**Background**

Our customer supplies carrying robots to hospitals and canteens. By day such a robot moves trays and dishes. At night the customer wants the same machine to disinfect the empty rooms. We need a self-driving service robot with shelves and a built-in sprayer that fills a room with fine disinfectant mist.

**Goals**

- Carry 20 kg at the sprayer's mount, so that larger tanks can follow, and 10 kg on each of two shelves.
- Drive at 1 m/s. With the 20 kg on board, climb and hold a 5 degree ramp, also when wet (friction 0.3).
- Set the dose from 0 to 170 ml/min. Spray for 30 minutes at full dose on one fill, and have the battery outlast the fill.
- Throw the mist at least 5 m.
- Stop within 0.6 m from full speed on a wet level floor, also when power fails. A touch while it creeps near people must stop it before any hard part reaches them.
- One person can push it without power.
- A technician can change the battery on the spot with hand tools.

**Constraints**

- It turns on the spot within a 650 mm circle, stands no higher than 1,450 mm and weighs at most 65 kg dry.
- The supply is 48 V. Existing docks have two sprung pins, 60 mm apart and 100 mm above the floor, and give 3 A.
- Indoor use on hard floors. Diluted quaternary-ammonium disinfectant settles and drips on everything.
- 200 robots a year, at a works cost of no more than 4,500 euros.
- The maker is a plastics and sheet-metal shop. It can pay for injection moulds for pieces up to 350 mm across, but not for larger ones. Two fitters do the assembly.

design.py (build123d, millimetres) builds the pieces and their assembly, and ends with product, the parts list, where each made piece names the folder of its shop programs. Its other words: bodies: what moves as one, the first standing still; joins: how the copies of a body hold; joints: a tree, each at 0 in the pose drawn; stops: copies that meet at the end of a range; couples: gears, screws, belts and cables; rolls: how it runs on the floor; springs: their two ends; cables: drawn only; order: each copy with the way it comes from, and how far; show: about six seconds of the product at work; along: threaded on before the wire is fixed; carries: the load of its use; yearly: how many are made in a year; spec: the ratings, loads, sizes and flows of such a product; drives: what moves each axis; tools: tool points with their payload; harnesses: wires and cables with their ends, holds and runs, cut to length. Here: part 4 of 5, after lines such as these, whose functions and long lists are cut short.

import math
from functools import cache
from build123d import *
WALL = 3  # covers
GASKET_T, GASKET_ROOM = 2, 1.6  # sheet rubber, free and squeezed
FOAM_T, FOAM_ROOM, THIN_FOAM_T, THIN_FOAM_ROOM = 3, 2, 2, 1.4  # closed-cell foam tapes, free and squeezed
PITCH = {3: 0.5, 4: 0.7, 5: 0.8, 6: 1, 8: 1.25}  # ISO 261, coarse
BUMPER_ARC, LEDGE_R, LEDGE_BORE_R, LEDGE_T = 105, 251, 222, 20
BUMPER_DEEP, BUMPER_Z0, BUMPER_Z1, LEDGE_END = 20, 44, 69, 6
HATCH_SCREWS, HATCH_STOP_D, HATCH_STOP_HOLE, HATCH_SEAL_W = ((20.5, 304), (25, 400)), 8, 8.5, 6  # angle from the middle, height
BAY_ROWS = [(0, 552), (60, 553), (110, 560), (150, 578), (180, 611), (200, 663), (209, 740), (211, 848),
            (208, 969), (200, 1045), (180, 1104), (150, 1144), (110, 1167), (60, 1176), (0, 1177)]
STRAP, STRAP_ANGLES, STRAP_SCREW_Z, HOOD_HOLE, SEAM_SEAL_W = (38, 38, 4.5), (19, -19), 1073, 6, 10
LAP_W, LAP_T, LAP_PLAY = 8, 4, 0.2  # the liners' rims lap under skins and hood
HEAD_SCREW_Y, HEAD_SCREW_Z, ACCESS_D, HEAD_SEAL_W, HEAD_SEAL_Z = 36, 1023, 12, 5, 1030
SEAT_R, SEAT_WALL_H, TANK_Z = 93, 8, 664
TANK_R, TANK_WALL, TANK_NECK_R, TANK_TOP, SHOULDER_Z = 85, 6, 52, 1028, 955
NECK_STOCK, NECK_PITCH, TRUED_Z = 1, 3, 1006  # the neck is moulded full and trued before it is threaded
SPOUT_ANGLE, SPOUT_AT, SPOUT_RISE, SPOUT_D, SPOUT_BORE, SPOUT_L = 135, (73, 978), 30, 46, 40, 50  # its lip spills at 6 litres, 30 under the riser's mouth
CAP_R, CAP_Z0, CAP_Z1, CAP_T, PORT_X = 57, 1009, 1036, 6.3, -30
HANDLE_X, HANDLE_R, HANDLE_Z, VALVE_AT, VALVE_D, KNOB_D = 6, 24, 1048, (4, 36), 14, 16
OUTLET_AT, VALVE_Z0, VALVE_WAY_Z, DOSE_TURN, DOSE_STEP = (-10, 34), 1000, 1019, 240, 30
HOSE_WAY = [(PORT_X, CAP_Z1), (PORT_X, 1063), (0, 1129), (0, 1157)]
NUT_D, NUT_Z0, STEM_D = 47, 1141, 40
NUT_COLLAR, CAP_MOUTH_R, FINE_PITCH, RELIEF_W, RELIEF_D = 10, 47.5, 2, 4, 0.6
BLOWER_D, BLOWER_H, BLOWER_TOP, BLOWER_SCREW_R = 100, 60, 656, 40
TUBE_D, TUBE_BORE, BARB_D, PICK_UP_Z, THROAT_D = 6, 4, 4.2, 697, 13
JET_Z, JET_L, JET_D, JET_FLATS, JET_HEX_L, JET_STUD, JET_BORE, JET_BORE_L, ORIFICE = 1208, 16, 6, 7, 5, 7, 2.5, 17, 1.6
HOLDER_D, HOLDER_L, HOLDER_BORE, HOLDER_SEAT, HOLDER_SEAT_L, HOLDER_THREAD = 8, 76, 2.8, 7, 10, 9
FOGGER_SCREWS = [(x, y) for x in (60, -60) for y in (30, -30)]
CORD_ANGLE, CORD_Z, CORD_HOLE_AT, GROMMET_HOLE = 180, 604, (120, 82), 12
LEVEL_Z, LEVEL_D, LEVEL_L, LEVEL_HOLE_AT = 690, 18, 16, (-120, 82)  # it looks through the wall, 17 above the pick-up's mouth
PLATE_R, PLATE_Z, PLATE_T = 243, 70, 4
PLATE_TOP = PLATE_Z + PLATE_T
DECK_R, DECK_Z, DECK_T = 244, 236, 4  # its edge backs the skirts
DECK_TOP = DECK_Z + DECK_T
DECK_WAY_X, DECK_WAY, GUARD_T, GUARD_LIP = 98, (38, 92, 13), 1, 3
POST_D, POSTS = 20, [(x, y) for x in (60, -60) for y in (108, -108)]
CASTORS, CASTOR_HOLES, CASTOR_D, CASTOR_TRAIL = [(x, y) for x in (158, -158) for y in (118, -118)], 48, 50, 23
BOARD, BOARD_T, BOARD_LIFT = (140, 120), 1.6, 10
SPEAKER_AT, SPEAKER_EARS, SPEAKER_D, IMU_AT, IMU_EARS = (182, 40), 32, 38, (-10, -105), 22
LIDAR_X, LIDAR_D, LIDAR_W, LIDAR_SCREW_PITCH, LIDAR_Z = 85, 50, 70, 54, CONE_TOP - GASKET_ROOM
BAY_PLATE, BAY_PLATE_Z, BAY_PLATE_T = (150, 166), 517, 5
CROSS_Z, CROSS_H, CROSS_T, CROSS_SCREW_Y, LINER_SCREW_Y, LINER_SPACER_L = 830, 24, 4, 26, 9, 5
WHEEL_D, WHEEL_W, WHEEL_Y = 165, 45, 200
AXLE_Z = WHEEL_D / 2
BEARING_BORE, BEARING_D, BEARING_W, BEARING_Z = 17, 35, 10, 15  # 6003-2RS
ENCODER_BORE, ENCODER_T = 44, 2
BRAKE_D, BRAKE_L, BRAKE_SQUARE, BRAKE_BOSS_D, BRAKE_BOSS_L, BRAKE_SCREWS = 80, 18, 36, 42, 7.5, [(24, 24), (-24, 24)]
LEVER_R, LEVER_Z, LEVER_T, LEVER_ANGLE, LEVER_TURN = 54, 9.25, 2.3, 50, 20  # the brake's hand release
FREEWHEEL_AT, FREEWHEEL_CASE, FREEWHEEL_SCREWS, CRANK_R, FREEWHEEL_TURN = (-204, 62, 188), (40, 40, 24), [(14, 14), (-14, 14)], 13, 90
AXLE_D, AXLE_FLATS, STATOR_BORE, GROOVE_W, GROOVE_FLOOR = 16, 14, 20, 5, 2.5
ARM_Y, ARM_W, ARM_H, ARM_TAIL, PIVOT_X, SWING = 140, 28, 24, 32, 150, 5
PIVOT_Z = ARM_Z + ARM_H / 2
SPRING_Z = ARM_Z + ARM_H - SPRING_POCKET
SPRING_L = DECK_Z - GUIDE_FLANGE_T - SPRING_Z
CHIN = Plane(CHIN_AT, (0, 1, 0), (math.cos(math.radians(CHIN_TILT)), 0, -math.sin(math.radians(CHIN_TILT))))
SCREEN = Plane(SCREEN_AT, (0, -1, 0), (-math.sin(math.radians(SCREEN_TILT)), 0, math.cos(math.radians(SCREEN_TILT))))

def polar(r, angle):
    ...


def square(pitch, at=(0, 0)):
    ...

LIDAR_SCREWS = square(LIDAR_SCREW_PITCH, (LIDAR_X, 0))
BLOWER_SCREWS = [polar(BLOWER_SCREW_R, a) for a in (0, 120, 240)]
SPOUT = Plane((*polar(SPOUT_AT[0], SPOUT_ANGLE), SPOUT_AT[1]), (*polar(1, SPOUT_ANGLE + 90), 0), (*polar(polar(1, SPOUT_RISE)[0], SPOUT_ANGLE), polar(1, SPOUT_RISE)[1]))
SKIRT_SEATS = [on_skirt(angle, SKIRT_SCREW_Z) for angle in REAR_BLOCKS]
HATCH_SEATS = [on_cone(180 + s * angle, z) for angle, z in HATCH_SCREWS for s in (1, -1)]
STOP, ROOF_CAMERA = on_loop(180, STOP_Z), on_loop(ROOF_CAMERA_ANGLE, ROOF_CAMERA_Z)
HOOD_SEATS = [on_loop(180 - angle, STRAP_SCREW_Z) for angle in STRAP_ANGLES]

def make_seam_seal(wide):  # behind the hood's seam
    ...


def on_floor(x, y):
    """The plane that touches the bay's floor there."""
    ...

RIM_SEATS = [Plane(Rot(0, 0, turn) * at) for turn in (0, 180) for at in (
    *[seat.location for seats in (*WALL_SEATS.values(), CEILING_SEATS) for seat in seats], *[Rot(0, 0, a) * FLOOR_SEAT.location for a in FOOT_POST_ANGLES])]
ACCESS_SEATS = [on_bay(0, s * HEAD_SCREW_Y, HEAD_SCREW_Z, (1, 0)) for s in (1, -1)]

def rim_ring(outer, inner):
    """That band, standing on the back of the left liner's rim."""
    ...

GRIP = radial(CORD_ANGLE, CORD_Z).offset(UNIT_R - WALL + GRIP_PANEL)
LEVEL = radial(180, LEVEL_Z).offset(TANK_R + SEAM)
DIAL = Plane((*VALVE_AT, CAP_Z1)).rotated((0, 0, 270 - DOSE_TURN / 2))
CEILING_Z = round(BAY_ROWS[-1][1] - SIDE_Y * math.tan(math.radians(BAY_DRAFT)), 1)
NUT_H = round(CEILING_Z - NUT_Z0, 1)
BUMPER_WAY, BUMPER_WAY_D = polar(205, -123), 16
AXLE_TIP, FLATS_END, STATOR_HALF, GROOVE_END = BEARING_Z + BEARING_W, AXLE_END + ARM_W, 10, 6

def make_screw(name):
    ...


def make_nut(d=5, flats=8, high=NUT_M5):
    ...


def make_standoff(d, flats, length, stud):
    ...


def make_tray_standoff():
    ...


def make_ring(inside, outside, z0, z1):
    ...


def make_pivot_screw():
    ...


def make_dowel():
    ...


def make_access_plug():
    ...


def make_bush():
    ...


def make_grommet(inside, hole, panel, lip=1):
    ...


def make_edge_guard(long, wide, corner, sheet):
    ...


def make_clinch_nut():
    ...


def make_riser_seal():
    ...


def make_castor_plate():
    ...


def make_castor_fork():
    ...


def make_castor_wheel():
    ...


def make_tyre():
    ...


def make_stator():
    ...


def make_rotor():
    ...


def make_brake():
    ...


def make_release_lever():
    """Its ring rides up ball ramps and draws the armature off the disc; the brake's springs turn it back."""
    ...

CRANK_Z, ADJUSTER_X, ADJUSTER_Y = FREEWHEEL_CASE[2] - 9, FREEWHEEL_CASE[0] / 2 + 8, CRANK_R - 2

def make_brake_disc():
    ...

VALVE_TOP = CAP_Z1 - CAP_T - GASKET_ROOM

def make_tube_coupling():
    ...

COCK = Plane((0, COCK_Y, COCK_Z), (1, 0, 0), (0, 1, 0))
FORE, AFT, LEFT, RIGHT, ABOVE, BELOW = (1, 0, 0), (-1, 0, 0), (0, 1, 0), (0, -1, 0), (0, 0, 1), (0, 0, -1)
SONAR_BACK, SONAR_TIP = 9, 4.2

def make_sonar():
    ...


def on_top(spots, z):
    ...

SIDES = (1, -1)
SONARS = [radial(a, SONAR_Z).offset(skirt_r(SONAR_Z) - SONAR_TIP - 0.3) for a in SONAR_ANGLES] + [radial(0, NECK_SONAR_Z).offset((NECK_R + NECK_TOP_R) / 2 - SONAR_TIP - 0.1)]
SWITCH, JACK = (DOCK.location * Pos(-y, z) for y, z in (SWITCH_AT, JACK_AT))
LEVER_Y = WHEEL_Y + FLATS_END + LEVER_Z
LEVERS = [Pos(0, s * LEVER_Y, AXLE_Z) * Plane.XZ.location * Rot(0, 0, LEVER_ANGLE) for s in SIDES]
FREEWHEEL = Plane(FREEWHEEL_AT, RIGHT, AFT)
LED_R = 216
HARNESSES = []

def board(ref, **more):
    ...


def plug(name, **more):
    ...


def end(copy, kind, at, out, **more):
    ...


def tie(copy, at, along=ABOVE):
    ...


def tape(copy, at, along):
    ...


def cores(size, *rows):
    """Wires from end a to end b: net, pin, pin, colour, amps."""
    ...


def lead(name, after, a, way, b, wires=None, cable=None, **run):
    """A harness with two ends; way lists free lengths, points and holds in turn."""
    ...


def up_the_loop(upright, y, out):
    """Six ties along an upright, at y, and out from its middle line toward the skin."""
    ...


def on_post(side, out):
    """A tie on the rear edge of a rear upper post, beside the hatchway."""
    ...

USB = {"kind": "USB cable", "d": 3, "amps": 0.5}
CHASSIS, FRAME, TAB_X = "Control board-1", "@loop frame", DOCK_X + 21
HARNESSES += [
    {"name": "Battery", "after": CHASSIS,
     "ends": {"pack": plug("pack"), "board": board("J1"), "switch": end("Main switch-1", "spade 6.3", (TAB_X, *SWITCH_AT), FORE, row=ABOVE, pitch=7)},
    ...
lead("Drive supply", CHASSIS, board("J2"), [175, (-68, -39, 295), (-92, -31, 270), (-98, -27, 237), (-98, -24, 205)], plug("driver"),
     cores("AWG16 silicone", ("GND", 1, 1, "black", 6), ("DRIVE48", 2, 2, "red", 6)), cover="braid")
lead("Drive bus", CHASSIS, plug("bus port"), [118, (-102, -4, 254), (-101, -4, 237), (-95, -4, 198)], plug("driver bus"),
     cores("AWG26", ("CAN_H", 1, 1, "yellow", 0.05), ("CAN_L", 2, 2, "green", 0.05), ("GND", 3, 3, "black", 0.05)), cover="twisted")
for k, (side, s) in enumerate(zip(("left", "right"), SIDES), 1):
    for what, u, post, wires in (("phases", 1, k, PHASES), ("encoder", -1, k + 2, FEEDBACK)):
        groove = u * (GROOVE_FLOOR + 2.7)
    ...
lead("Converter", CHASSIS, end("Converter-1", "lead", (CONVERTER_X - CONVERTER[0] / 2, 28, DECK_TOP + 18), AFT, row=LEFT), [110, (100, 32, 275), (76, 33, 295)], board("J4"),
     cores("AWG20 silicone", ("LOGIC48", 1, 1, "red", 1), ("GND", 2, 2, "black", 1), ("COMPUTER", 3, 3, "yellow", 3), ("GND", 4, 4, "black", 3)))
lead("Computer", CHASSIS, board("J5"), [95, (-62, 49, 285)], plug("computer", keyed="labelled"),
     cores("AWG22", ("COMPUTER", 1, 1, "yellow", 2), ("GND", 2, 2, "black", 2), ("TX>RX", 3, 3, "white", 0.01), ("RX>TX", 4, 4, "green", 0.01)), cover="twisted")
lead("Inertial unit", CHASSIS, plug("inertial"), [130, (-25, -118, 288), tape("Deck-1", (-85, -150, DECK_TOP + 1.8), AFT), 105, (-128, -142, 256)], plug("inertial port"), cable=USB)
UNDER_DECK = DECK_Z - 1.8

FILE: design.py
lead("Speaker", CHASSIS, end("Speaker-1", "lead", (SPEAKER_AT[0], SPEAKER_AT[1] + 24, PLATE_TOP + 14), LEFT, row=FORE),
     [200, (165, 86, 100), (80, 91, 125), tie("Lower post-1", (POSTS[0][0], POSTS[0][1] - 11.5, 190)), 100, (50, 88, 226), tape("Deck-1", (0, 70, UNDER_DECK), AFT),
      165, (-70, 40, 222), (-90, 22, 237)], plug("speaker port"),
     cores("AWG26", ("SOUND+", 1, 1, "red", 0.8), ("SOUND-", 2, 2, "black", 0.8)), cover="twisted")
lead("Lights", CHASSIS, end("LED strip-1", "lead", (*polar(LED_R - 4, 80), DECK_TOP + 2), RIGHT, row=FORE),
     [90, tape("Deck-1", (38, 125, DECK_TOP + 1.5), RIGHT), 105, (38, 85, 262), (38, 66, 280)], board("J8"),
     cores("AWG24", ("+12V", 1, 1, "yellow", 0.5), ("LIGHTS", 2, 2, "green", 0.01), ("GND", 3, 3, "black", 0.5)), cover="twisted")
lead("Bumper", "Carrier screw-1", end("Bumper-1", "lead", (*polar(LEDGE_R, 3 - BUMPER_ARC), BUMPER_Z0 + 3), (*polar(1, 135), 0), pitch=0),
     [50, tape("Bumper carrier-1", (*polar(243, -113), PLATE_Z - LEDGE_T - 1.5), (*polar(1, 150), 0)), 190, (-120, -200, 48), (*BUMPER_WAY, PLATE_TOP), (-95, -140, 105),
      tie("Lower post-4", (-71.5, -POSTS[0][1], 145)), 61, tie("Lower post-4", (-71.5, -POSTS[0][1], 205)), 165, (-88, -70, 224), (-92, -36, 237), (-84, -58, 252),
      tape("Deck-1", (-50, -74, DECK_TOP + 1.5), FORE), 90, (-24, -72, 270)], board("J7"),
     cores("AWG26", ("BUMPER", 1, 1, "brown", 0.01), ("GND", 2, 2, "black", 0.01)), cover="sleeve")
SONAR_WAYS = [
    [140, (76, 0, 280), (95, 0, 255), (104, 0, 228), tape("Deck-1", (145, 0, UNDER_DECK), FORE), 140, (190, 0, 195)],
    [145, (76, 15, 280), (95, 18, 255), (104, 24, 228), tape("Deck-1", (132, 62, UNDER_DECK), (*polar(1, 55), 0)), 140, (155, 105, 195)],
    [145, (76, -15, 280), (95, -18, 255), (104, -24, 228), tape("Deck-1", (132, -62, UNDER_DECK), (*polar(1, -55), 0)), 140, (155, -105, 195)],
    [145, (-74, 29, 280), (-95, 31, 255), (-104, 32, 228), tape("Deck-1", (-145, 32, UNDER_DECK), AFT), 150, (-195, 30, 195)],
    [375, (18, 36, 350), (16, 22, 445), (36, 20, 482), (100, 5, 478)],
]
for k, (at, way) in enumerate(zip(SONARS, SONAR_WAYS), 1):
    lead(f"Sonar {k}", CHASSIS if k < 5 else "@cone", board(f"J{8 + k}", keyed="numbered"), way, end(f"Sonar-{k}", "JST PH 3", at.offset(-SONAR_BACK).origin, -at.z_dir, row=tuple(at.x_dir)),
         cores("AWG26", ("+5V", 1, 1, "red", 0.02), (f"SONAR{k}", 2, 2, "white", 0.01), ("GND", 3, 3, "black", 0.02)), cover="sleeve")
lead("Lidar", CHASSIS, plug("lidar port"), [160, (-150, -122, 290), (-128, -84, 332), on_post(-1, -4), 240, (-90, -55, 405), (-20, -50, 400), (15, -30, 420)], plug("lidar"), cable=USB)
UNDER_BAY, DRIP_Z = BAY_PLATE_Z - 2, BAY_PLATE_Z - 18  # each cable from the loop sags outside the coaming before it rises to its tape
HARNESSES.append(
    {"name": "Head", "after": FRAME,
     "ends": {"depth_port": plug("depth port"), "eyes_port": plug("eyes port"), "depth": plug("depth", keyed="labelled"), "eyes": plug("eyes", keyed="labelled")},
     "holds": {"low": {"at": (-135, 95, 340), "along": ABOVE}, "bay": tape("Bay plate-1", (50, -12, UNDER_BAY - 0.8), (*polar(1, -20), 0)),
               **{f"t{k}": hold for k, hold in enumerate(up_the_loop(2, -39.7, 5.5)[::2], 1)}},
     "runs": [["depth_port", 110, (-150, 120, 288), "low"], ["eyes_port", 120, (-165, 122, 288), "low"],
              {"via": ["low", 325, (-118, 66, 395), (-30, 4, 415), (0, -6, 470), "bay", 125, (90, -26, DRIP_Z + 3), "t1", 93, "t2", 93, "t3", 102, "t4", 102, "t5", 67, "t6"], "cover": "ties"},
              ["t6", 88, (227, -20, 1000), "depth"], ["t6", 135, (226, -24, 1020), (228, -5, 1045), "eyes"]],
     "cables": [USB | {"from": f"{name}_port", "to": name} for name in ("depth", "eyes")]})
lead("Screen", FRAME, plug("screen port"), [165, (-165, -124, 290), (-136, -90, 334), on_post(-1, 4), 255, (-100, -58, 418), (-40, -28, 428), (-22, -24, 470),
                                            tape("Bay plate-1", (-58, -42, UNDER_BAY), (*polar(1, 205), 0)), 120, (-92, -57, DRIP_Z),
                                            *up_the_loop(3, -59.2, -3), 230, (-219, -60, 1030), (-208, -58, 1075), (-196, -82, 1100)], plug("screen"), cable=USB)
lead("Roof camera", FRAME, plug("roof port"), [160, (-136, 122, 290), (-130, 86, 332), on_post(1, 0), 275, (-90, 56, 420), (-20, 16, 432), (6, 5, 470),
                                               tape("Bay plate-1", (54, 14, UNDER_BAY), (*polar(1, 25), 0)), 135, (90, 34, DRIP_Z), (120, 62, 525),
                                               *up_the_loop(1, 59.2, -3), 275, (220, 68, 1010), (205, 68, 1075), (186, 80, 1120), (165, 75, 1155)], plug("roof"), cable=USB)
lead("Stop button", FRAME, board("J6"), [285, (-8, 22, 330), (-30, 2, 470), tape("Bay plate-1", (-62, 14, UNDER_BAY), (*polar(1, 155), 0)), 135, (-96, 34, DRIP_Z), (-122, 62, 525),
                                         *up_the_loop(4, 59.2, -3), 100, (-216, 58, 1005), (-212, 35, 1016)],
     end("Stop contacts-1", "solder", STOP.from_local_coords((-6.95, 0, -32)), LEFT, row=tuple(STOP.y_dir), pitch=8.8),
     cores("AWG24", ("STOP12", 1, 1, "orange", 0.15), ("STOP_OK", 2, 2, "violet", 0.15)), cover="sleeve")
lead("Freewheel switch", CHASSIS, end("Freewheel case-1", "lead", FREEWHEEL_AT, FORE, row=LEFT),
     [84, (-175, 58, 205), tape("Deck-1", (-145, 52, UNDER_DECK), FORE), 150, (-106, 41, 227), (-95, 40, 255), (-74, 39, 280)], board("J18", keyed="labelled"),
     cores("AWG24", ("STOP_OK", 1, 1, "violet", 0.15), ("ENGAGED", 2, 2, "grey", 0.15)), cover="sleeve")
CORD_GRIPS = [{"by": copy, "at": tuple(at.offset(-WALL / 2).origin), "along": tuple(at.z_dir * s), "after": copy}
              for copy, at, s in (("Cord grip-1", GRIP, 1), ("Cord grommet-1", on_floor(*CORD_HOLE_AT), -1), ("Sensor grommet-1", on_floor(*LEVEL_HOLE_AT), -1))]
lead("Fogger cord", FRAME, end("Blower-1", "spring", (*polar(BLOWER_D / 2, CORD_ANGLE), CORD_Z), (*polar(1, CORD_ANGLE), 0), row=LEFT, pitch=3.5, after="Cord grip-1"),
     [75, CORD_GRIPS[0], 290, (-155, -14, 606), (-151, -52, 599), (-115, -110, 578), (-55, -143, 560),
      tape("Right liner-1", (20, -132, BAY_ROWS[0][1] + 3.4), FORE), 365, (95, -120, 564), (138, -55, 592), (146, 0, 610), (130, 50, 618), (112, 80, 598), CORD_GRIPS[1],
      140, (124, 84, 530), (92, 68, DRIP_Z + 3), tape("Bay plate-1", (46, 42, BAY_PLATE_Z - 4), (*polar(1, 205), 0)), 290, (12, 28, 502), (-4, 22, 470), (-18, 10, 350)], board("J3"),
     cable={"kind": "4x1 grey cable", "d": 7, "cores": [["SPRAY48", "1", "1", "brown", 6.3], ["GND", "2", "2", "blue", 6.3], ["SPEED", "3", "3", "white", 0.01], ["TACHO", "4", "4", "black", 0.01]]})
lead("Level sensor", FRAME, end("Level sensor-1", "M8 3", LEVEL.offset(LEVEL_L).origin, AFT, row=LEFT, after="Fogger screw-1"),
     [205, (-160, 20, 680), (-140, 68, 640), (-112, 80, 598), CORD_GRIPS[2], 130, (-124, 84, 530), (-96, 70, DRIP_Z + 2),
      tape("Bay plate-1", (-60, 50, UNDER_BAY - 0.6), (*polar(1, -28), 0)), 290, (-24, 32, 470), (-4, 46, 350)], board("J17", keyed="numbered"),
     cable={"kind": "3x0.25 grey cable", "d": 4.3, "cores": [["+5V", "1", "1", "brown", 0.01], ["LEVEL", "4", "2", "black", 0.01], ["GND", "3", "3", "blue", 0.01]]})  # IEC 61076-2-104: pins 1, 3 and 4


# ---------------------------------------------------------------- product

WHITE, STEEL, ALLOY = "#f3f2ee paint", "mild steel S235", "aluminium 6061-T6"
MADE = {
    "Front skirt": ("ABS", WHITE), "Rear skirt": ("ABS", WHITE), "Front panel": ("ABS", WHITE), "Red insert": ("resin", "#9c1c22 plastic"),
    "Wheel ring": ("ABS", "#7d746c paint"), "Wheel cover": ("ABS", WHITE), "Skirt block": ("ABS", "white plastic"), "Bumper carrier": ("ABS", "white plastic"),
    "Light band": ("PC", "#d9dbe0 plastic"), "Cone": ("ABS", "#5c1270 paint"), "Hatch": ("ABS", "#5c1270 paint"), "Hatch block": ("PA12", "white plastic"), "Neck": ("ABS", WHITE),
    "Front skin": ("ABS", WHITE), "Rear skin": ("ABS", WHITE), "Hood": ("ABS", WHITE), "Left liner": ("ABS", WHITE), "Right liner": ("ABS", WHITE), "Skin block": ("PA12", "white plastic"),
    "Sensor strip": ("acrylic", "black plastic"), "Head": ("PA12", WHITE), "Head window": ("acrylic", "#15171a plastic"), "Screen housing": ("ABS", WHITE),
    "Shelf": ("ABS", "white plastic"), "Mat": ("silicone", "#8fb0e0 rubber"), "Bay tray": ("ABS", "white plastic"),
    "Blower housing": ("ABS", "#d3c6d8 plastic"), "Air inlet": ("PA12", "#8a7f86 plastic"), "Tank seat": ("ABS", "#3b3d48 plastic"),
    "Tank": ("HDPE", "#0784b0 plastic"), "Riser": ("stainless steel 316", "stainless steel"),
    "Tank cap": ("resin", "#63666a plastic"), "Cap gasket": ("rubber FKM", "black rubber"), "Funnel": ("resin", "#63666a plastic"), "Funnel rim": ("resin", "black plastic"),
    "Cap ring": ("acetal (POM)", "#63666a plastic"), "Funnel nut": ("acetal (POM)", "white plastic"), "Jet": ("stainless steel 316", "stainless steel"),
    "Bottom plate": (STEEL, "zinc steel"), "Deck": (STEEL, "zinc steel"), "Neck plate": (STEEL, "black paint"), "Lower post": ("free-cutting steel 11SMnPb30", "zinc steel"),
    "Neck spacer": ("free-cutting steel 11SMnPb30", "zinc steel"), "Upper post": (ALLOY, "aluminium"), "Battery box": ("steel DC01", "zinc steel"), "Battery lid": ("steel DC01", "zinc steel"),
    "Battery door": ("steel DC01", "zinc steel"), "Battery pad": ("foam", "black foam"), "Charging block": ("PA12", "black plastic"), "Charging contact": ("brass C360", "nickel"),
    "Axle": ("steel C45", "blackened steel"), "Hub": (ALLOY, "aluminium"), "Hub cover": (ALLOY, "aluminium"), "Swing arm": (ALLOY, "aluminium"), "Axle clamp": (ALLOY, "aluminium"),
    "Pivot block": (ALLOY, "aluminium"), "Spring": ("spring steel", "blackened steel"), "Spring guide": (ALLOY, "aluminium"), "Stop pad": ("rubber NR", "black rubber"),
    "Bay plate": (STEEL, "dark grey paint"), "Upright": (STEEL, "dark grey paint"), "Roof tie": (STEEL, "dark grey paint"), "Roof collar": (STEEL, "dark grey paint"),
    "Shelf bracket": (STEEL, "dark grey paint"), "Cross bar": (STEEL, "dark grey paint"), "Control board": ("FR4", "green"),
    "Rear block": ("PA12", "white plastic"), "Hood strap": ("PA12", "white plastic"), "Slide strip": ("PET", "white plastic"), "Coaming": ("PVC", "dark grey plastic"),
    "Roof gasket": ("rubber EPDM", "black rubber"), "Blower gasket": ("rubber EPDM", "black rubber"), "Lidar gasket": ("rubber EPDM", "black rubber"), "Tank lug": ("HDPE", "#0784b0 plastic"),
    "Rear strap": ("PA12", "white plastic"), "Rim lap": ("ABS", "white plastic"), "Foot lap": ("PA12", "white plastic"), "Mirrored foot lap": ("PA12", "white plastic"),
    "Rim clip": ("ABS", "white plastic"), "Lower rib": ("ABS", "white plastic"), "Upper rib": ("ABS", "white plastic"), "Hood rib": ("PA12", "white plastic"),
    "Foot post": ("PA12", "white plastic"), "Jet holder": ("stainless steel 316", "stainless steel"), "Freewheel hanger": ("steel DC01", "zinc steel"),
    "Glide": ("acetal (POM)", "white plastic"),
}
SCREWS = {
    "Castor screw": "ISO7380 M6x10", "Post screw": "ISO4762 M8x20", "Frame screw": "ISO7380 M6x16", "Clamp screw": "ISO4762 M6x40", "Hub screw": "ISO7380 M3x12",
    "Floor screw": "ISO10642 M4x8", "Box screw": "ISO7380 M3x6", "Unit screw": "ISO7380 M4x6", "Door screw": "ISO7380 M4x8", "Cone screw": "ISO7380 M4x8",
    "Liner screw": "ISO7380 M4x12", "Board screw": "ISO7380 M3x6", "Lidar screw": "ISO7380 M3x12", "Carrier screw": "ISO4762 M4x20", "Glide screw": "ISO4762 M4x50",
    "Cover screw": "TAPPING 4.2x16", "Shelf screw": "ISO10642 M5x16", "Blower screw": "ISO7380 M4x10", "Fogger screw": "ISO4762 M5x70",
    "Brake screw": "ISO4762 M4x35", "Dock screw": "ISO7380 M4x8", "Rim screw": "TAPPING 4.2x13", "Freewheel screw": "ISO7380 M4x8",
}


def bought(what, finish, grams, material="ABS", **more):
    return {"bought": what, "finish": finish, "grams": grams, "material": material, **more}


def thread(d, z0, z1, spots=((0, 0),), male=False, pitch=None):
    return [{"male": male, "d": d, "pitch": pitch or PITCH[d], "from": [x, y, z0], "to": [x, y, z1]} for x, y in spots]


def foam_tape(wide, thick, long, grams):
    return bought(f"self-adhesive closed-cell EPDM foam tape {wide} x {thick}, {long} long", "white foam", grams, "foam EPDM", flexible=True)


CASTOR = "swivel castor, top plate 60 x 60, 50 x 20 rubber, 40 kg"
MOTOR = "frameless outer-rotor hub motor 120 x 20, 48 V 150 W, 6 N m, 12 N m peak, Hall sensors"
ENCODER = "magnetic ring encoder, 4096 counts"
BRAKE = "slim spring-applied brake 4 N m, 48 V 12 W, 80 x 18, hollow, disc for a 36 square, with hand release lever"
FREEWHEEL_UNIT = "quarter-turn twin Bowden control with detents, 19 mm stroke, 1 NC switch, with its cables"
VALVE = "panel metering valve, PP, 0 to 0.2 l/min, two push-in ports 6, with knob, nut and FKM washer"
FILLER = "weld-on filler neck 40, HDPE, with screw cap and FKM seal"
DRAIN = "elbow drain cock, PP, bore 6, stem 10, barb 10"
BLOWER = "brushless blower motor 48 V 300 W, 12 kPa, with impeller and driver"
BUTTON = "emergency stop button 16 mm, 40 mm mushroom, twist to release, 1 NC, for a 3 mm panel"
ROCKER = "round rocker switch, hole 23, on-off, 16 A 60 V DC"
SOCKET = "DC panel socket 5.5 x 2.1, 60 V 5 A, with nut"
PIECES = {name: {"folder": name.lower().replace(" ", "_"), "material": material, "finish": finish} for name, (material, finish) in MADE.items()}
PIECES |= {name: {"bought": size} for name, size in SCREWS.items()}
PIECES |= {
    "Contact nut": {"bought": "ISO4032 M5"}, "Castor nut": {"bought": "CLINCH M6"}, "Riser seal": {"bought": "ORING 25x2"},
    "Bearing inner ring": {"bought": "BEARING 6003"}, "Bearing outer ring": {"bought": "BEARING 6003"},
    "Castor plate": bought(CASTOR, "zinc steel", 86, "zinc steel"), "Castor fork": bought(CASTOR, "zinc steel", 93, "zinc steel"), "Castor wheel": bought(CASTOR, "grey", 33, "rubber"),
    "Pivot screw": bought("shoulder screw 10 x 40, M8, ISO 7379, 12.9", "blackened steel", 39, "alloy steel 12.9", threads=thread(8, -2.8, -13, male=True)),
    "Bush": bought("flanged plain bush 10 x 12 x 10, flange 18, plastic", "dark grey plastic", 0.7, "filled pa6 with solid lubricant"),
    "Tyre": bought("solid rubber tyre 165 x 45, for bonding", "black rubber", 340, "rubber"),
    "Stator": bought(MOTOR, "copper", 950, "steel"), "Rotor": bought(MOTOR, "steel", 360, "steel"),
    "Brake": bought(BRAKE, "zinc steel", 440, "steel", threads=thread(4, 0, 9, square(2 * BRAKE_SCREWS[0][0]))), "Brake disc": bought(BRAKE, "dark grey", 25, "friction lining"),
    "Release lever": bought(BRAKE, "zinc steel", 20, "steel"), "Dowel": bought("hardened dowel pin 6 m6 x 16, steel, ISO 8734", "ground steel", 3.55, "hardened steel, 60 HRC"),
    "Freewheel case": bought(FREEWHEEL_UNIT, "black aluminium", 110, "aluminium", threads=thread(4, 0, 8, FREEWHEEL_SCREWS)),
    "Freewheel knob": bought(FREEWHEEL_UNIT, "black plastic", 13, "pa6"),
    "Encoder head": bought(ENCODER, "green", 9, "FR4"), "Encoder ring": bought(ENCODER, "black", 7, "ferrite"),
    "Battery": bought("lithium battery pack 48 V 12 Ah with protection board, 15 A fuse and thermistor; charge port with 5 A fuse and blocking diode", "#2a56a8 plastic", 4800),
    "Contact diode": bought("ideal diode module 80 V 10 A, potted", "black plastic", 8),
    "Motor driver": bought("two-channel hub servo driver 48 V, 2 x 10 A, CAN", "black aluminium", 420, "aluminium"),
    "Computer": bought("fanless navigation computer 12 V 15 W, Wi-Fi, CAN", "aluminium", 520, "aluminium"),
    "Converter": bought("DC-DC converter 48 V to 12 V 60 W, potted", "aluminium", 260, "aluminium"),
    "Speaker": bought("boxed loudspeaker 4 ohm 3 W", "black plastic", 55), "Inertial unit": bought("nine-axis inertial unit, USB 5 V", "black plastic", 20),
    "Lidar": bought("sealed scanning lidar 25 m, USB 5 V 2 W", "black plastic", 190, threads=thread(3, LIDAR_Z, LIDAR_Z - 7, LIDAR_SCREWS)),
    "Sonar": bought("ultrasonic range sensor 40 kHz 5 V", "black plastic", 9),
    "LED strip": bought("self-adhesive addressable LED strip ring 12 V 6 W", "white plastic", 45, "silicone"),
    "Bumper": bought("hollow rubber safety edge 25 x 20 with contact strip and 8.2 kohm end resistor", "black rubber", 290, "rubber EPDM"),
    "Touch screen": bought("touch screen 7 inch, USB-C 5 V 3 W", "black glass", 230, "glass"),
    "Roof camera": bought("infrared marker camera, USB 5 V", "black plastic", 12), "Depth camera": bought("stereo depth camera module, USB 5 V", "black plastic", 20),
    "Eye display": bought("twin LED matrix display, USB 5 V 1 W", "#1030ff plastic", 30),
    "Board standoff": bought("hexagon standoff M3 x 10, male-female, brass", "brass", 2, "brass", threads=thread(3, 0, -5, male=True) + thread(3, 10, 2.5)),
    "Tray standoff": bought("round pillar 8 x 50 with a hexagon end, M5 male-female, stainless", "stainless steel", 21, "stainless steel 304", threads=thread(5, 0, -7, male=True) + thread(5, 50, 37.5)),
    "Stop button": bought(BUTTON, "yellow plastic", 5, "pa6", threads=thread(16, -9.5, -0.5, male=True, pitch=1)), "Stop head": bought(BUTTON, "red plastic", 6, "pa6"),
    "Stop nut": bought(BUTTON, "grey plastic", 1.5, "pa6", threads=thread(16, 0, 4, pitch=1)), "Stop contacts": bought(BUTTON, "grey plastic", 5, "pa6"),
    "Main switch": bought(ROCKER, "black plastic", 6, "pa6"), "Switch rocker": bought(ROCKER, "black plastic", 2.5, "pc"),
    "Charging socket": bought(SOCKET, "nickel", 4, "brass", threads=thread(8, 0, -10, male=True, pitch=0.75)), "Socket nut": bought(SOCKET, "nickel", 0.6, "brass", threads=thread(8, 0, 2, pitch=0.75)),
    "Blower": bought(BLOWER, "aluminium", 620, "aluminium", threads=thread(4, BLOWER_TOP, BLOWER_TOP - 8, BLOWER_SCREWS)), "Impeller": bought(BLOWER, "aluminium", 60, "aluminium"),
    "Tank grommet": bought("FKM tank grommet for a 34 mm hole, pipe 25, 6 mm wall", "black rubber", 10, "rubber FKM", flexible=True),
    "Drain grommet": bought("FKM tank grommet for a 14 mm hole, pipe 10, 6 mm wall", "black rubber", 2, "rubber FKM", flexible=True),
    "Drain cock": bought(DRAIN, "white plastic", 6, "PP"), "Cock handle": bought(DRAIN, "blue plastic", 3, "PP"),
    "Spout": bought(FILLER, "#0784b0 plastic", 19, "HDPE", threads=thread(SPOUT_D, SPOUT_L, SPOUT_L - 20, male=True, pitch=3)),
    "Spout cap": bought(FILLER, "#63666a plastic", 15, "HDPE", threads=thread(SPOUT_D, -15, 0, pitch=3)), "Spout seal": bought(FILLER, "black rubber", 2, "rubber FKM"),
    "Floor grommet": bought("rubber grommet for a 12 mm hole, 12 x 7, 3 mm panel", "grey rubber", 1, "rubber", flexible=True),
    "Sensor grommet": bought("rubber grommet for a 12 mm hole, 12 x 4.3, 3 mm panel", "grey rubber", 1, "rubber", flexible=True),
    "Bay sealant": bought("MS polymer sealant, white", "white rubber", 1, "rubber", flexible=True),
    "Cord grommet": bought("rubber grommet for a 12 mm hole, 12 x 7, 3 mm panel", "grey rubber", 1, "rubber", flexible=True),
    "Plate edging": bought("self-adhesive rubber edge guard for 4 mm sheet, 50 long", "black rubber", 1, "rubber EPDM", flexible=True),
    "Cord grip": bought("strain relief bushing, hole 12.7 x 11.4, round cord 7.2", "black plastic", 1.6, "pa6"),
    "Deck edging": bought("self-adhesive rubber edge guard for 4 mm sheet, 240 long", "black rubber", 4, "rubber EPDM", flexible=True),
    "Neck edging": bought("self-adhesive rubber edge guard for 5 mm sheet, 290 long", "black rubber", 5, "rubber EPDM", flexible=True),
    "Liner spacer": bought("round spacer M4 x 5, bore 4.3, outside 8, nylon", "white plastic", 0.2, "pa6"),
    "Level sensor": bought("capacitive liquid sensor 18 mm, 5 V, M8 plug", "black plastic", 12),
    "Air hose": bought("EPDM air hose 32 x 27", "black rubber", 35, "rubber EPDM", flexible=True),
    "Liquid tube": bought("FKM hose 6 x 4", "black rubber", 7, "rubber FKM", flexible=True), "Suction tube": bought("FKM hose 6 x 4, 300 long", "black rubber", 9, "rubber FKM", flexible=True),
    "Foot valve": bought("check valve with strainer, barb 4", "white plastic", 4, "PP"), "Tube coupling": bought("plug-in stem 6 with barb 4, PP", "grey plastic", 0.6, "PP"),
    "Dosing valve": bought(VALVE, "black plastic", 8, "PP", threads=thread(VALVE_D, CAP_Z1 + 3, VALVE_TOP + GASKET_T, [VALVE_AT], male=True, pitch=1)),
    "Dosing knob": bought(VALVE, "black plastic", 2, "PP"), "Valve nut": bought(VALVE, "black plastic", 0.3, "PP", threads=thread(VALVE_D, 0, 3, pitch=1)),
    "Valve washer": bought(VALVE, "black rubber", 0.5, "rubber FKM"), "Dosing spindle": bought(VALVE, "white plastic", 0.9, "PP"),
    "Air filter": bought("washable filter sock 53 x 30 x 44, polyether foam 45 ppi, 4 thick", "dark grey foam", 1, "foam"),
    "Access plug": bought("hole plug 12 mm, flat head 15.5, panel 0.8 to 3.2", "white plastic", 0.64, "pa66"),
    "Rim seal": foam_tape(LAP_W, FOAM_T, 1960, 7), "Rear seam seal": foam_tape(SEAM_SEAL_W, FOAM_T, 198, 0.9), "Front seam seal": foam_tape(SEAM_SEAL_W, FOAM_T, STRAP[0], 0.2),
    "Head seal": foam_tape(HEAD_SEAL_W, THIN_FOAM_T, 280, 0.4), "Hatch seal": foam_tape(HATCH_SEAL_W, THIN_FOAM_T, 690, 1.3),
    "Band seal": bought("self-adhesive silicone lip strip 15 x 1.5, 1530 long", "#d9dbe0 rubber", 36, "silicone", flexible=True),
}
PIECES["Rim screw"]["finish"] = PIECES["Liner screw"]["finish"] = WHITE
PIECES["Frame screw"]["finish"] = "zinc steel"
PIECES["Tank"]["threads"] = thread(2 * TANK_NECK_R, TANK_TOP, CAP_Z0 - 0.5, male=True, pitch=NECK_PITCH)
PIECES["Cap ring"]["threads"] = thread(2 * TANK_NECK_R, CAP_Z0, TANK_TOP, pitch=NECK_PITCH)
PIECES["Funnel"]["threads"] = thread(STEM_D, HOSE_WAY[-1][1], CEILING_Z + 6, male=True, pitch=FINE_PITCH)
PIECES["Jet"]["threads"] = thread(5, -JET_STUD, -1.5, male=True)
PIECES["Jet holder"]["threads"] = thread(5, HOLDER_L, HOLDER_L - HOLDER_THREAD)
PIECES["Funnel nut"]["threads"] = thread(STEM_D, NUT_H, NUT_COLLAR + RELIEF_W, pitch=FINE_PITCH)


def some(name, *numbers):
    """Copies by number; a pair stands for a run."""
    return [f"{name}-{k}" for n in numbers for k in (range(n[0], n[1] + 1) if isinstance(n, tuple) else [n])]


def put(copies, way=None, travel=40, **how):
    step = {"put": [copies] if isinstance(copies, str) else copies, **how}
    return step | {"from": list(way), "travel": travel} if way else step


def group(name, *steps):
    return {"group": name, "steps": list(steps)}


def joined(kind, host, copies):
    return [[copy, host, kind] for copy in ([copies] if isinstance(copies, str) else copies)]


BODIES = {"frame": [], "stop button": ["Stop head-1"], "main switch": ["Switch rocker-1"], "impeller": ["Impeller-1"], "drain cock": ["Cock handle-1"],
          "dose": ["Dosing spindle-1", "Dosing knob-1"], "freewheel": ["Freewheel knob-1"]}
JOINTS = [
    {"name": "blower", "type": "hinge", "on": "frame", "moves": "impeller", "at": [0, 0, BLOWER_TOP - 34], "axis": ABOVE},
    {"name": "stop button", "type": "slide", "on": "frame", "moves": "stop button", "at": tuple(STOP.origin), "axis": tuple(-STOP.z_dir), "range": [0, 4],
     "holds_by": ["Stop button-1", "Stop head-1"]},
    {"name": "main switch", "type": "hinge", "on": "frame", "moves": "main switch", "at": tuple(SWITCH.position), "axis": LEFT, "range": [0, 20], "holds_by": ["Main switch-1", "Switch rocker-1"]},
    {"name": "drain cock", "type": "hinge", "on": "frame", "moves": "drain cock", "at": tuple(COCK.origin), "axis": ABOVE, "range": [0, 90], "holds_by": ["Drain cock-1", "Cock handle-1"]},
    {"name": "dose", "type": "hinge", "on": "frame", "moves": "dose", "at": tuple(DIAL.origin), "axis": ABOVE, "range": [0, DOSE_TURN], "holds_by": ["Dosing valve-1", "Dosing spindle-1"]},
    {"name": "freewheel", "type": "hinge", "on": "frame", "moves": "freewheel", "at": FREEWHEEL_AT, "axis": AFT, "range": [0, FREEWHEEL_TURN],
     "holds_by": ["Freewheel case-1", "Freewheel knob-1"]},
]
DRIVES = [{"joint": "blower", "by": ["Blower-1", "Impeller-1"], "rated": 0.08, "peak": 0.15, "speed": 180000}]
JOINS, STOPS, SPRINGS, COUPLES, CABLES, DRIVE_STEPS = [], [], [], [], [], []
for k, (side, s) in enumerate(zip(("left", "right"), SIDES), 1):
    arm, wheel, out, inward, pair = f"{side} arm", f"{side} wheel", (0, s, 0), (0, -s, 0), (2 * k - 1, 2 * k)
    clamp_screws, hub_screws = some("Clamp screw", (4 * k - 3, 4 * k)), some("Hub screw", (6 * k - 5, 6 * k))
    BODIES[arm] = [f"{n}-{k}" for n in ("Swing arm", "Axle clamp", "Axle", "Stator", "Encoder head", "Brake")] + [copy for n in ("Bush", "Bearing inner ring", "Brake screw") for copy in some(n, pair)] + clamp_screws
    BODIES[wheel] = [f"{n}-{k}" for n in ("Hub", "Hub cover", "Rotor", "Tyre", "Encoder ring", "Brake disc")] + some("Bearing outer ring", pair) + hub_screws
    JOINTS += [{"name": arm, "type": "hinge", "on": "frame", "moves": arm, "at": [PIVOT_X, s * ARM_Y, PIVOT_Z], "axis": LEFT, "range": [-SWING, SWING]},
               {"name": wheel, "type": "hinge", "on": arm, "moves": wheel, "at": [0, s * WHEEL_Y, AXLE_Z], "axis": LEFT}]
    release = f"{side} release"
    adjuster, crank = (tuple(FREEWHEEL.from_local_coords((-s * x, -s * y, CRANK_Z))) for x, y in ((ADJUSTER_X, ADJUSTER_Y), polar(CRANK_R, 90 - FREEWHEEL_TURN / 2)))
    BODIES[release] = [f"Release lever-{k}"]
    JOINTS.append({"name": release, "type": "hinge", "on": arm, "moves": release, "at": [0, s * LEVER_Y, AXLE_Z], "axis": RIGHT, "range": [0, LEVER_TURN]})
    COUPLES.append({"follows": release, "drive": "freewheel", "ratio": LEVER_TURN / FREEWHEEL_TURN, "cable": True})
    across = [["frame", [adjuster[0], -80, adjuster[2]], out]] if s < 0 else []
    sheath = [["frame", adjuster, out], *across, ["frame", [-125, s * LEVER_Y, 160], [1, 0, -0.25]], [arm, [-3, s * LEVER_Y, AXLE_Z + LEVER_R], FORE]]
    CABLES += [{"d": 1.5, "finish": "stainless steel", "through": [["freewheel", crank, out], *sheath, [release, tuple((LEVERS[k - 1] * Pos(LEVER_R, 0)).position), FORE]]},
               {"d": 5, "finish": "black plastic", "through": sheath}]
    DRIVES.append({"joint": wheel, "by": [f"Stator-{k}", f"Rotor-{k}"], "rated": 6, "peak": 12, "speed": 700, "brake": True})
    STOPS += [{"joint": arm, "at": at, "between": [f"Swing arm-{k}", f"Stop pad-{n}"]} for at, n in ((-SWING, k), (SWING, k + 2))]
    SPRINGS.append({"copy": f"Spring-{k}", "from": [arm, [0, s * ARM_Y, SPRING_Z]], "to": ["frame", [0, s * ARM_Y, SPRING_Z + SPRING_L]]})
    JOINS += (joined("press", f"Swing arm-{k}", some("Bush", pair)) + joined("press", f"Axle-{k}", f"Stator-{k}") + joined("glue", f"Axle-{k}", some("Bearing inner ring", pair))
              + joined("glue", f"Hub-{k}", [f"Rotor-{k}", f"Tyre-{k}"]) + joined("glue", f"Stator-{k}", f"Encoder head-{k}") + joined("glue", f"Hub cover-{k}", f"Encoder ring-{k}")
              + joined("press", f"Hub-{k}", f"Bearing outer ring-{pair[0]}") + joined("press", f"Hub cover-{k}", f"Bearing outer ring-{pair[1]}")
              + joined("glue", "Bottom plate-1", f"Stop pad-{k}") + joined("glue", f"Spring guide-{k}", f"Stop pad-{k + 2}") + joined("press", f"Pivot block-{k}", some("Dowel", pair)))
    outer, inner = ([f"Bearing inner ring-{n}", f"Bearing outer ring-{n}"] for n in pair)
    DRIVE_STEPS += [  # each bearing is pressed home by its outer ring, then slides onto the axle with retaining compound
        group(f"{side} hub", put(f"Hub-{k}"), put(outer, inward, 60), put(f"Rotor-{k}", inward, 50), put(f"Tyre-{k}", out, 60)),
        group(f"{side} cover", put(f"Hub cover-{k}"), put(inner, out), put(f"Encoder ring-{k}", out)),
        group(f"{side} motor", put(f"Axle-{k}"), put(f"Stator-{k}", inward, 100), put(f"Encoder head-{k}", inward, 80), put(f"@{side} cover", inward, 80),
              put(f"@{side} hub", out, 60), put(hub_screws, inward), put([f"Brake-{k}", f"Brake disc-{k}", f"Release lever-{k}"], inward, 60)),
        group(f"{side} drive", put(f"Swing arm-{k}"), *[put(f"Bush-{n}", way) for n, way in zip(pair, (out, inward))],
              put(f"@{side} motor", out), put(f"Axle clamp-{k}", BELOW), put(clamp_screws, BELOW, 50), put(some("Brake screw", pair), inward, 50)),
        put(f"@{side} drive", ABOVE, 120), put(f"Pivot screw-{k}", out, 70), put(f"Spring-{k}", ABOVE),
    ]
for k, (x, y) in enumerate(CASTORS, 1):
    BODIES[f"castor fork {k}"], BODIES[f"castor wheel {k}"] = [f"Castor fork-{k}"], [f"Castor wheel-{k}"]
    JOINTS += [{"name": f"castor swivel {k}", "type": "hinge", "on": "frame", "moves": f"castor fork {k}", "at": [x, y, PLATE_Z - 8], "axis": ABOVE},
               {"name": f"castor wheel {k}", "type": "hinge", "on": f"castor fork {k}", "moves": f"castor wheel {k}", "at": [x - CASTOR_TRAIL, y, CASTOR_D / 2], "axis": LEFT}]
SKIN_FITTINGS = [[f"Skin block-{k}", f"Lower rib-{k}", f"Upper rib-{k}", *some("Rim clip", (6 * k - 5, 6 * k)), *some("Foot post", (2 * k - 1, 2 * k)), *straps]
                 for k, straps in ((1, some("Hood strap", 1, 2)), (2, ["Rear strap-1"]))]
LAPS = [[*some("Rim lap", 2 * k - 1, 2 * k), f"Foot lap-{k}", f"Mirrored foot lap-{k}"] for k in (1, 2)]
for k, liner in ((1, "Left liner-1"), (2, "Right liner-1")):
    JOINS += joined("glue", liner, LAPS[k - 1]) + joined("glue", f"Rim seal-{k}", LAPS[k - 1]) + joined("snap", liner, f"Access plug-{k}")

for k, skin in ((1, "Front skin-1"), (2, "Rear skin-1")):
    for upright in some("Upright", (2 * k - 1, 2 * k)):
        JOINS += joined("weld", upright, ["Bay plate-1", "Roof tie-1", f"Cross bar-{k}", *some("Shelf bracket", (2 * k - 1, 2 * k))])
    JOINS += joined("glue", skin, SKIN_FITTINGS[k - 1]) + joined("glue", f"Hood strap-{k}", f"Front seam seal-{k}") + joined("glue", f"Cross bar-{k}", some("Liner spacer", (2 * k - 1, 2 * k)))
    JOINS += joined("glue", "Front skirt-1", f"Wheel ring-{k}") + joined("glue", f"Wheel ring-{k}", f"Wheel cover-{k}")
    JOINS += [[f"Mat-{k}", half, "rests"] for half in some("Shelf", (2 * k - 1, 2 * k))]
JOINS += (joined("weld", "Roof tie-1", "Roof collar-1") + joined("press", "Bottom plate-1", some("Castor nut", (1, 16))) + joined("glue", "Bottom plate-1", "Plate edging-1")
          + joined("glue", "Deck-1", some("Deck edging", 1, 2)) + joined("glue", "Neck plate-1", ["Neck edging-1", "Coaming-1"]) + joined("glue", "Cone-1", some("Hatch block", (1, 4)))
          + joined("glue", "Hatch-1", "Hatch seal-1") + joined("glue", "Light band-1", "Band seal-1") + joined("glue", "Rear strap-1", "Rear seam seal-1") + joined("glue", "Head-1", "Head seal-1")
          + joined("glue", "Front skirt-1", ["Front panel-1", *some("Skirt block", (1, 4)), *some("Sonar", (1, 3))])
          + joined("glue", "Rear skirt-1", ["Sonar-4", *some("Red insert", 3, 4)]) + joined("glue", "Front panel-1", some("Red insert", 1, 2))
          + joined("glue", "Bumper carrier-1", "Bumper-1") + joined("glue", "Cone-1", "Light band-1") + joined("glue", "Neck-1", "Sonar-5") + joined("glue", "Deck-1", "LED strip-1")
          + joined("glue", "Battery box-1", ["Battery pad-1", *some("Slide strip", 1, 2)]) + joined("glue", "Battery lid-1", some("Slide strip", 3, 4))
          + joined("glue", "Battery door-1", "Battery pad-2") + joined("snap", "Charging block-1", "Main switch-1") + joined("glue", "Charging block-1", "Contact diode-1")
          + joined("glue", "Hood-1", ["Screen housing-1", "Roof camera-1", *some("Hood rib", 1, 2)]) + joined("glue", "Screen housing-1", "Touch screen-1")
          + joined("glue", "Head-1", ["Head window-1", "Eye display-1", "Depth camera-1"]) + joined("glue", "Left liner-1", some("Sensor strip", (1, 3)))
          + joined("snap", "Left liner-1", ["Cord grommet-1", "Sensor grommet-1", *some("Floor grommet", 1, 3)]) + joined("snap", "Right liner-1", some("Floor grommet", 2, 4))
          + joined("glue", "Bay sealant-1", ["Left liner-1", "Right liner-1"]) + joined("snap", "Blower housing-1", "Cord grip-1") + joined("glue", "Tank seat-1", "Level sensor-1")
          + joined("snap", "Blower housing-1", "Air inlet-1") + joined("press", "Air inlet-1", "Air filter-1")
          + joined("rests", "Tank seat-1", "Tank-1") + joined("snap", "Tank-1", ["Tank grommet-1", "Drain grommet-1"]) + joined("press", "Tank grommet-1", "Riser-1")
          + joined("weld", "Tank-1", ["Spout-1", "Tank lug-1"]) + joined("press", "Drain grommet-1", "Drain cock-1")
          + joined("press", "Air hose-1", ["Tank cap-1", "Funnel-1"]) + joined("press", "Dosing valve-1", some("Tube coupling", 1, 2))  # hoses on barbs, stems in collets
          + joined("press", "Suction tube-1", ["Foot valve-1", "Tube coupling-1"]) + joined("press", "Liquid tube-1", ["Tube coupling-2", "Jet holder-1"])
          + joined("press", "Dosing spindle-1", "Dosing knob-1") + joined("glue", "Funnel-1", ["Funnel rim-1", "Jet holder-1"]))

ORDER = [
    put("Bottom plate-1"), put(some("Castor nut", (1, 16)), ABOVE), put("Plate edging-1", in_place="opened"),
    *[step for k in (1, 2) for step in (group(f"pivot {k}", put(f"Pivot block-{k}"), put(some("Dowel", 2 * k - 1, 2 * k), BELOW)), put(f"@pivot {k}", ABOVE))],
    put(some("Stop pad", 1, 2) + some("Lower post", (1, 4)) + ["Battery box-1", "Speaker-1"], ABOVE),
    put(some("Frame screw", (1, 4)) + some("Post screw", (1, 4)), BELOW), put(some("Floor screw", (1, 4)) + some("Unit screw", 7, 8), ABOVE, 110),
    *[put([f"Castor {part}-{k}" for part in ("plate", "fork", "wheel")], BELOW) for k in range(1, 5)], put(some("Castor screw", (1, 16)), BELOW),
    *DRIVE_STEPS,
    put(some("Slide strip", 1, 2), ABOVE, 110), put("Battery pad-1", AFT), put("Battery-1", AFT, 380),
    group("door", put("Battery door-1"), put("Battery pad-2", FORE)), put("@door", AFT, 60), put(some("Door screw", 1, 2), ABOVE),
    group("lid", put("Battery lid-1"), put(some("Slide strip", 3, 4), BELOW), put("Motor driver-1", ABOVE), put(some("Box screw", (5, 8)), ABOVE)),
    put("@lid", ABOVE, 90), put(some("Box screw", (1, 4)), ABOVE),
    group("charging block", put("Charging block-1"), put(some("Charging contact", 1, 2) + ["Charging socket-1"], AFT), put(some("Contact nut", 1, 2) + ["Socket nut-1"], FORE),
          put(some("Contact nut", 3, 4) + ["Contact diode-1"], FORE), put(["Main switch-1", "Switch rocker-1"], AFT)),
    put("@charging block", ABOVE), put(some("Dock screw", 1, 2) + some("Rear block", (1, 4)), ABOVE), put(some("Cover screw", (5, 8)), BELOW),
    group("freewheel", put("Freewheel hanger-1"), put(["Freewheel case-1", "Freewheel knob-1"], AFT), put(some("Freewheel screw", 1, 2), FORE)),
    group("deck", put("Deck-1"), put(some("Deck edging", 1, 2), in_place="opened"), put(some("Upper post", (1, 4)), ABOVE), put(some("Frame screw", (5, 12)) + some("Spring guide", 1, 2), BELOW), put(some("Stop pad", 3, 4), BELOW),
          put(some("Frame screw", 13, 14) + some("Board standoff", (1, 5)) + ["LED strip-1"], ABOVE), put("@freewheel", BELOW), put(some("Unit screw", 9, 10), BELOW)),
    put("@deck", ABOVE, 130), put(some("Post screw", (5, 8)), ABOVE),
    put(["Computer-1", "Converter-1", "Inertial unit-1", "Control board-1"], ABOVE, 220), put(some("Unit screw", (1, 6)) + some("Board screw", (1, 5)), ABOVE),
    group("bumper", put("Bumper carrier-1"), put("Bumper-1", BELOW)), put("@bumper", BELOW, 80), put(some("Carrier screw", (1, 7)), BELOW),
    put(some("Glide", (1, 6)), BELOW, 80), put(some("Glide screw", (1, 6)), BELOW, 70),
    group("front skirt", put("Front skirt-1"), put("Front panel-1", FORE, 170), put(some("Red insert", 1, 2), FORE), put(some("Skirt block", (1, 4)), AFT),
          *[put(f"Sonar-{k}", -SONARS[k - 1].z_dir) for k in (1, 2, 3)]),
    group("rear skirt", put("Rear skirt-1"), put("Sonar-4", FORE), put(some("Red insert", 3, 4), AFT)),
    put("@front skirt", FORE, 350), put(some("Cover screw", (1, 4)), BELOW), put("@rear skirt", AFT, 270), *[put(f"Cover screw-{k}", at.z_dir) for k, at in enumerate(SKIRT_SEATS, 23)],
    *[put(f"Wheel {part}-{k}", way) for part in ("ring", "cover") for k, way in ((1, LEFT), (2, RIGHT))],
    group("neck", put("Neck-1"), put("Sonar-5", AFT)),
    group("cone shell", put("Cone-1"), *[put(f"Hatch block-{k}", -at.z_dir) for k, at in enumerate(HATCH_SEATS, 1)], put("Light band-1", BELOW), put("Band seal-1", BELOW)),
    group("cone", put("Neck plate-1"), put("Neck edging-1", in_place="opened"), put("Lidar gasket-1", BELOW), put("Lidar-1", BELOW),
          put(some("Lidar screw", (1, 4)) + some("Neck spacer", (1, 4)) + ["Coaming-1"], ABOVE), put("@neck", ABOVE, 80),
          put(some("Post screw", (9, 12)) + some("Cover screw", (9, 12)), BELOW), put("@cone shell", BELOW), put(some("Cone screw", (1, 4)), BELOW)),
    put("@cone", ABOVE, 220), put(some("Frame screw", (15, 22)), ABOVE, 80),
    group("loop frame", put("Bay plate-1"), put(some("Upright", (1, 4)), ABOVE), put(["Cross bar-1", *some("Shelf bracket", 1, 2)], AFT),
          put(["Cross bar-2", *some("Shelf bracket", 3, 4)], FORE), put("Roof tie-1", ABOVE), put("Roof collar-1", ABOVE)),
    put("@loop frame", ABOVE), put(some("Post screw", (13, 16)), ABOVE), put(some("Liner spacer", 1, 2), AFT), put(some("Liner spacer", 3, 4), FORE),
    group("front skin", put("Front skin-1"), put(SKIN_FITTINGS[0], AFT), put(some("Front seam seal", 1, 2), in_place="threaded")),
    group("rear skin", put("Rear skin-1"), put(SKIN_FITTINGS[1], FORE), put("Rear seam seal-1", in_place="threaded"),
          put(["Stop button-1", "Stop head-1"], STOP.z_dir), put("Stop nut-1", -STOP.z_dir)),
    *[put(name, path=[[s * 60, 0, 38], [s * 200, 0, 0]]) for name, s in (("@front skin", 1), ("@rear skin", -1))],
    put(some("Cover screw", 13, 14), AFT), put(some("Cover screw", 15, 16), FORE), put("Stop contacts-1", -STOP.z_dir, 50), put("Roof gasket-1", ABOVE),
    group("hood", put("Hood-1"), put("Screen housing-1", SCREEN.z_dir, 60), put("Touch screen-1", SCREEN.z_dir), put("Roof camera-1", -ROOF_CAMERA.z_dir), put(some("Hood rib", 1, 2), BELOW)),
    put("@hood", ABOVE, 150), *[put(f"Cover screw-{k}", at.z_dir) for k, at in enumerate(HOOD_SEATS, 27)],
    group("head", put("Head-1"), put("Depth camera-1", -CHIN.z_dir), put("Eye display-1", AFT, 60), put("Head window-1", FORE), put("Head seal-1", AFT)),
    put("@head", FORE), put(some("Cover screw", 17, 18), AFT),
    group("left liner", put("Left liner-1"), put(LAPS[0], RIGHT, 180), put("Rim seal-1", in_place="wound")),
    group("right liner", put("Right liner-1"), put(LAPS[1], LEFT, 180), put("Rim seal-2", in_place="wound")),
    put("@left liner", LEFT, 200), put("@right liner", RIGHT, 200), put(some("Liner screw", 1, 2), AFT), put(some("Liner screw", 3, 4), FORE),
    *[put(f"{name}-{k}", at.z_dir) for name, seats in (("Rim screw", RIM_SEATS), ("Access plug", ACCESS_SEATS)) for k, at in enumerate(seats, 1)],
    put(some("Sensor strip", (1, 3)), FORE, 25), put("Bay sealant-1", in_place="poured"),
    *[put(copy, on_floor(*spot).z_dir) for copy, spot in zip(["Cord grommet-1", "Sensor grommet-1", *some("Floor grommet", (1, 4))], [CORD_HOLE_AT, LEVEL_HOLE_AT, *FOGGER_SCREWS])],
    put(some("Tray standoff", (1, 4)), ABOVE, 70), put("Bay tray-1", path=[[0, 0, 20], [0, -330, 0]]),
    group("inlet", put("Air inlet-1"), put("Air filter-1", AFT)),
    group("blower", put(["Blower-1", "Impeller-1"]), put(["Riser seal-1", "Blower gasket-1"], ABOVE), put("Tank seat-1", ABOVE), put(some("Blower screw", (1, 3)), ABOVE),
          put("Blower housing-1", BELOW, 60), put(["Cord grip-1", "Level sensor-1"], AFT), put("@inlet", FORE, 70)),
    put("@blower", path=[[0, 0, 10], [0, -330, 0]]), put(some("Fogger screw", (1, 4)), ABOVE, 110),
    group("cap", put("Tank cap-1"), put(["Cap gasket-1", "Riser seal-2"], BELOW, 70), put(["Dosing valve-1", "Dosing spindle-1", "Valve washer-1"], BELOW, 60), put("Valve nut-1", ABOVE), put("Dosing knob-1", ABOVE),
          put(some("Tube coupling", 1, 2), BELOW), put("Liquid tube-1", in_place="threaded"), put("Suction tube-1", BELOW), put("Foot valve-1", BELOW)),
    group("tank", put("Tank-1"), put("Tank lug-1", ABOVE), *[put(f"{name}-1", SPOUT.z_dir) for name in ("Spout", "Spout seal", "Spout cap")],
          put(["Tank grommet-1", "Drain grommet-1"], BELOW), put("Riser-1", BELOW, 370), put(["Drain cock-1", "Cock handle-1"], BELOW), put("@cap", ABOVE, 370), put("Cap ring-1", ABOVE, 200)),
    put("@tank", path=[[0, 0, 25], [0, 360, 0]]), put(some("Shelf", 1, 3), LEFT, 200), put(some("Shelf", 2, 4), RIGHT, 200),
    put(some("Shelf screw", (1, 8)), ABOVE, 25), put(some("Mat", 1, 2), in_place="opened"),
    group("funnel", put("Funnel-1"), put("Funnel rim-1", ABOVE), put(["Roof gasket-2", "Jet holder-1"], BELOW, 80)),
    put("@funnel", ABOVE, 80), put("Funnel nut-1", BELOW, 44), put("Air hose-1", in_place="threaded"),  # nut and hose go over the tube's free end, and the nut is tightened last
    put("Jet-1", ABOVE, 120),
    group("hatch", put("Hatch-1"), put("Hatch seal-1", FORE)), put("@hatch", AFT, 80), *[put(f"Cover screw-{k}", at.z_dir) for k, at in enumerate(HATCH_SEATS, 19)],
]

SWIVELS = [f"castor swivel {k}" for k in range(1, 5)]
product = {
    "name": "Disinfection spraying robot",
    "yearly": 200,
    "pieces": PIECES,
    "bodies": BODIES,
    "joins": JOINS,
    "joints": JOINTS,
    "stops": STOPS,
    "springs": SPRINGS,
    "couples": COUPLES,
    "cables": CABLES,
    "drives": DRIVES,
    "tools": [{"on": "Tank seat-1", "at": [0, 0, TANK_Z], "payload_kg": 20}],
    "rolls": {"along": FORE, "wheels": [["left wheel", "Tyre-1"], ["right wheel", "Tyre-2"], *[[f"castor wheel {k}", f"Castor wheel-{k}"] for k in range(1, 5)]]},
    "carries": [{"on": ["Tank seat-1"], "newtons": 200}, {"on": some("Shelf", 1, 2), "newtons": 100}, {"on": some("Shelf", 3, 4), "newtons": 100}],
    "harnesses": HARNESSES,
    "order": ORDER,
    "show": [
        {"move": {"main switch": 20}, "seconds": 0.4},
        {"light": True, "seconds": 0.4},
        {"move": {"roll": 700, "blower": 2880}, "seconds": 2},
        {"move": {"left arm": SWING, "right arm": SWING, "blower": 3600}, "seconds": 0.5},
        {"move": {"left arm": 0, "right arm": 0, "blower": 4320}, "seconds": 0.5},
        {"move": {"blower": 5040, **dict.fromkeys(SWIVELS, 180)}, "seconds": 0.6},
        {"move": {"roll": 0, "blower": 7920}, "seconds": 2},
    ],
    "spec": {
        "grams": 57000,
        "volts": 48,
        "flows": [
            {"of": "air", "bar": 0.12, "in": [0, 0, BLOWER_TOP - BLOWER_H + 1], "out": [4.8, 0, JET_Z + JET_L - 3], "bore": 3},
            {"of": "water", "bar": 0.12, "in": [*VALVE_AT, PICK_UP_Z - 22], "out": [0, 0, JET_Z + JET_L - 1], "open": {"dose": 0}, "shut": {"dose": DOSE_TURN}, "bore": 1},
        ],
    },
}

if __name__ == "__main__":
    part = {name: globals()["make_" + PIECES[name]["folder"]]() for name in MADE} | {name: make_screw(size) for name, size in SCREWS.items()}
    part |= {"Contact nut": make_nut(), "Castor plate": make_castor_plate(), "Castor fork": make_castor_fork(), "Castor wheel": make_castor_wheel(), "Sonar": make_sonar(),
             "Pivot screw": make_pivot_screw(), "Bush": make_bush(), "Tyre": make_tyre(), "Stator": make_stator(), "Rotor": make_rotor(),
             "Bearing inner ring": make_ring(BEARING_BORE, 22.8, 0, BEARING_W), "Bearing outer ring": make_ring(23, BEARING_D, 0, BEARING_W),
             "Encoder head": make_ring(STATOR_BORE + 0.1, 64, -STATOR_HALF - ENCODER_T, -STATOR_HALF), "Encoder ring": make_ring(ENCODER_BORE, 56, -BEARING_Z, ENCODER_T - BEARING_Z),
             "Brake": make_brake(), "Brake disc": make_brake_disc(), "Riser seal": make_riser_seal(), "Grommet": make_grommet(7, GROMMET_HOLE, WALL),
             "Board standoff": make_standoff(3, 5.5, BOARD_LIFT, 5), "Tray standoff": make_tray_standoff(), "Castor nut": make_clinch_nut(),
             "Deck edging": make_edge_guard(*DECK_WAY, DECK_T), "Liner spacer": make_ring(4.3, 8, 0, LINER_SPACER_L),
             "Dowel": make_dowel(), "Release lever": make_release_lever(), "Access plug": make_access_plug(), "Tube coupling": make_tube_coupling(),
             "Rim seal": rim_ring(FOAM_ROOM - FOAM_T, FOAM_ROOM), "Front seam seal": make_seam_seal(STRAP[0])}
    assembly = Compound(children=[
        Pos(0, 0, PLATE_Z) * part["Bottom plate"],  # Bottom plate-1
        *[at * part["Castor plate"] for at in on_top(CASTORS, PLATE_Z)],  # Castor plate
        *[at * part["Castor fork"] for at in on_top(CASTORS, PLATE_Z)],  # Castor fork
        *[at * part["Castor wheel"] for at in on_top(CASTORS, PLATE_Z)],  # Castor wheel
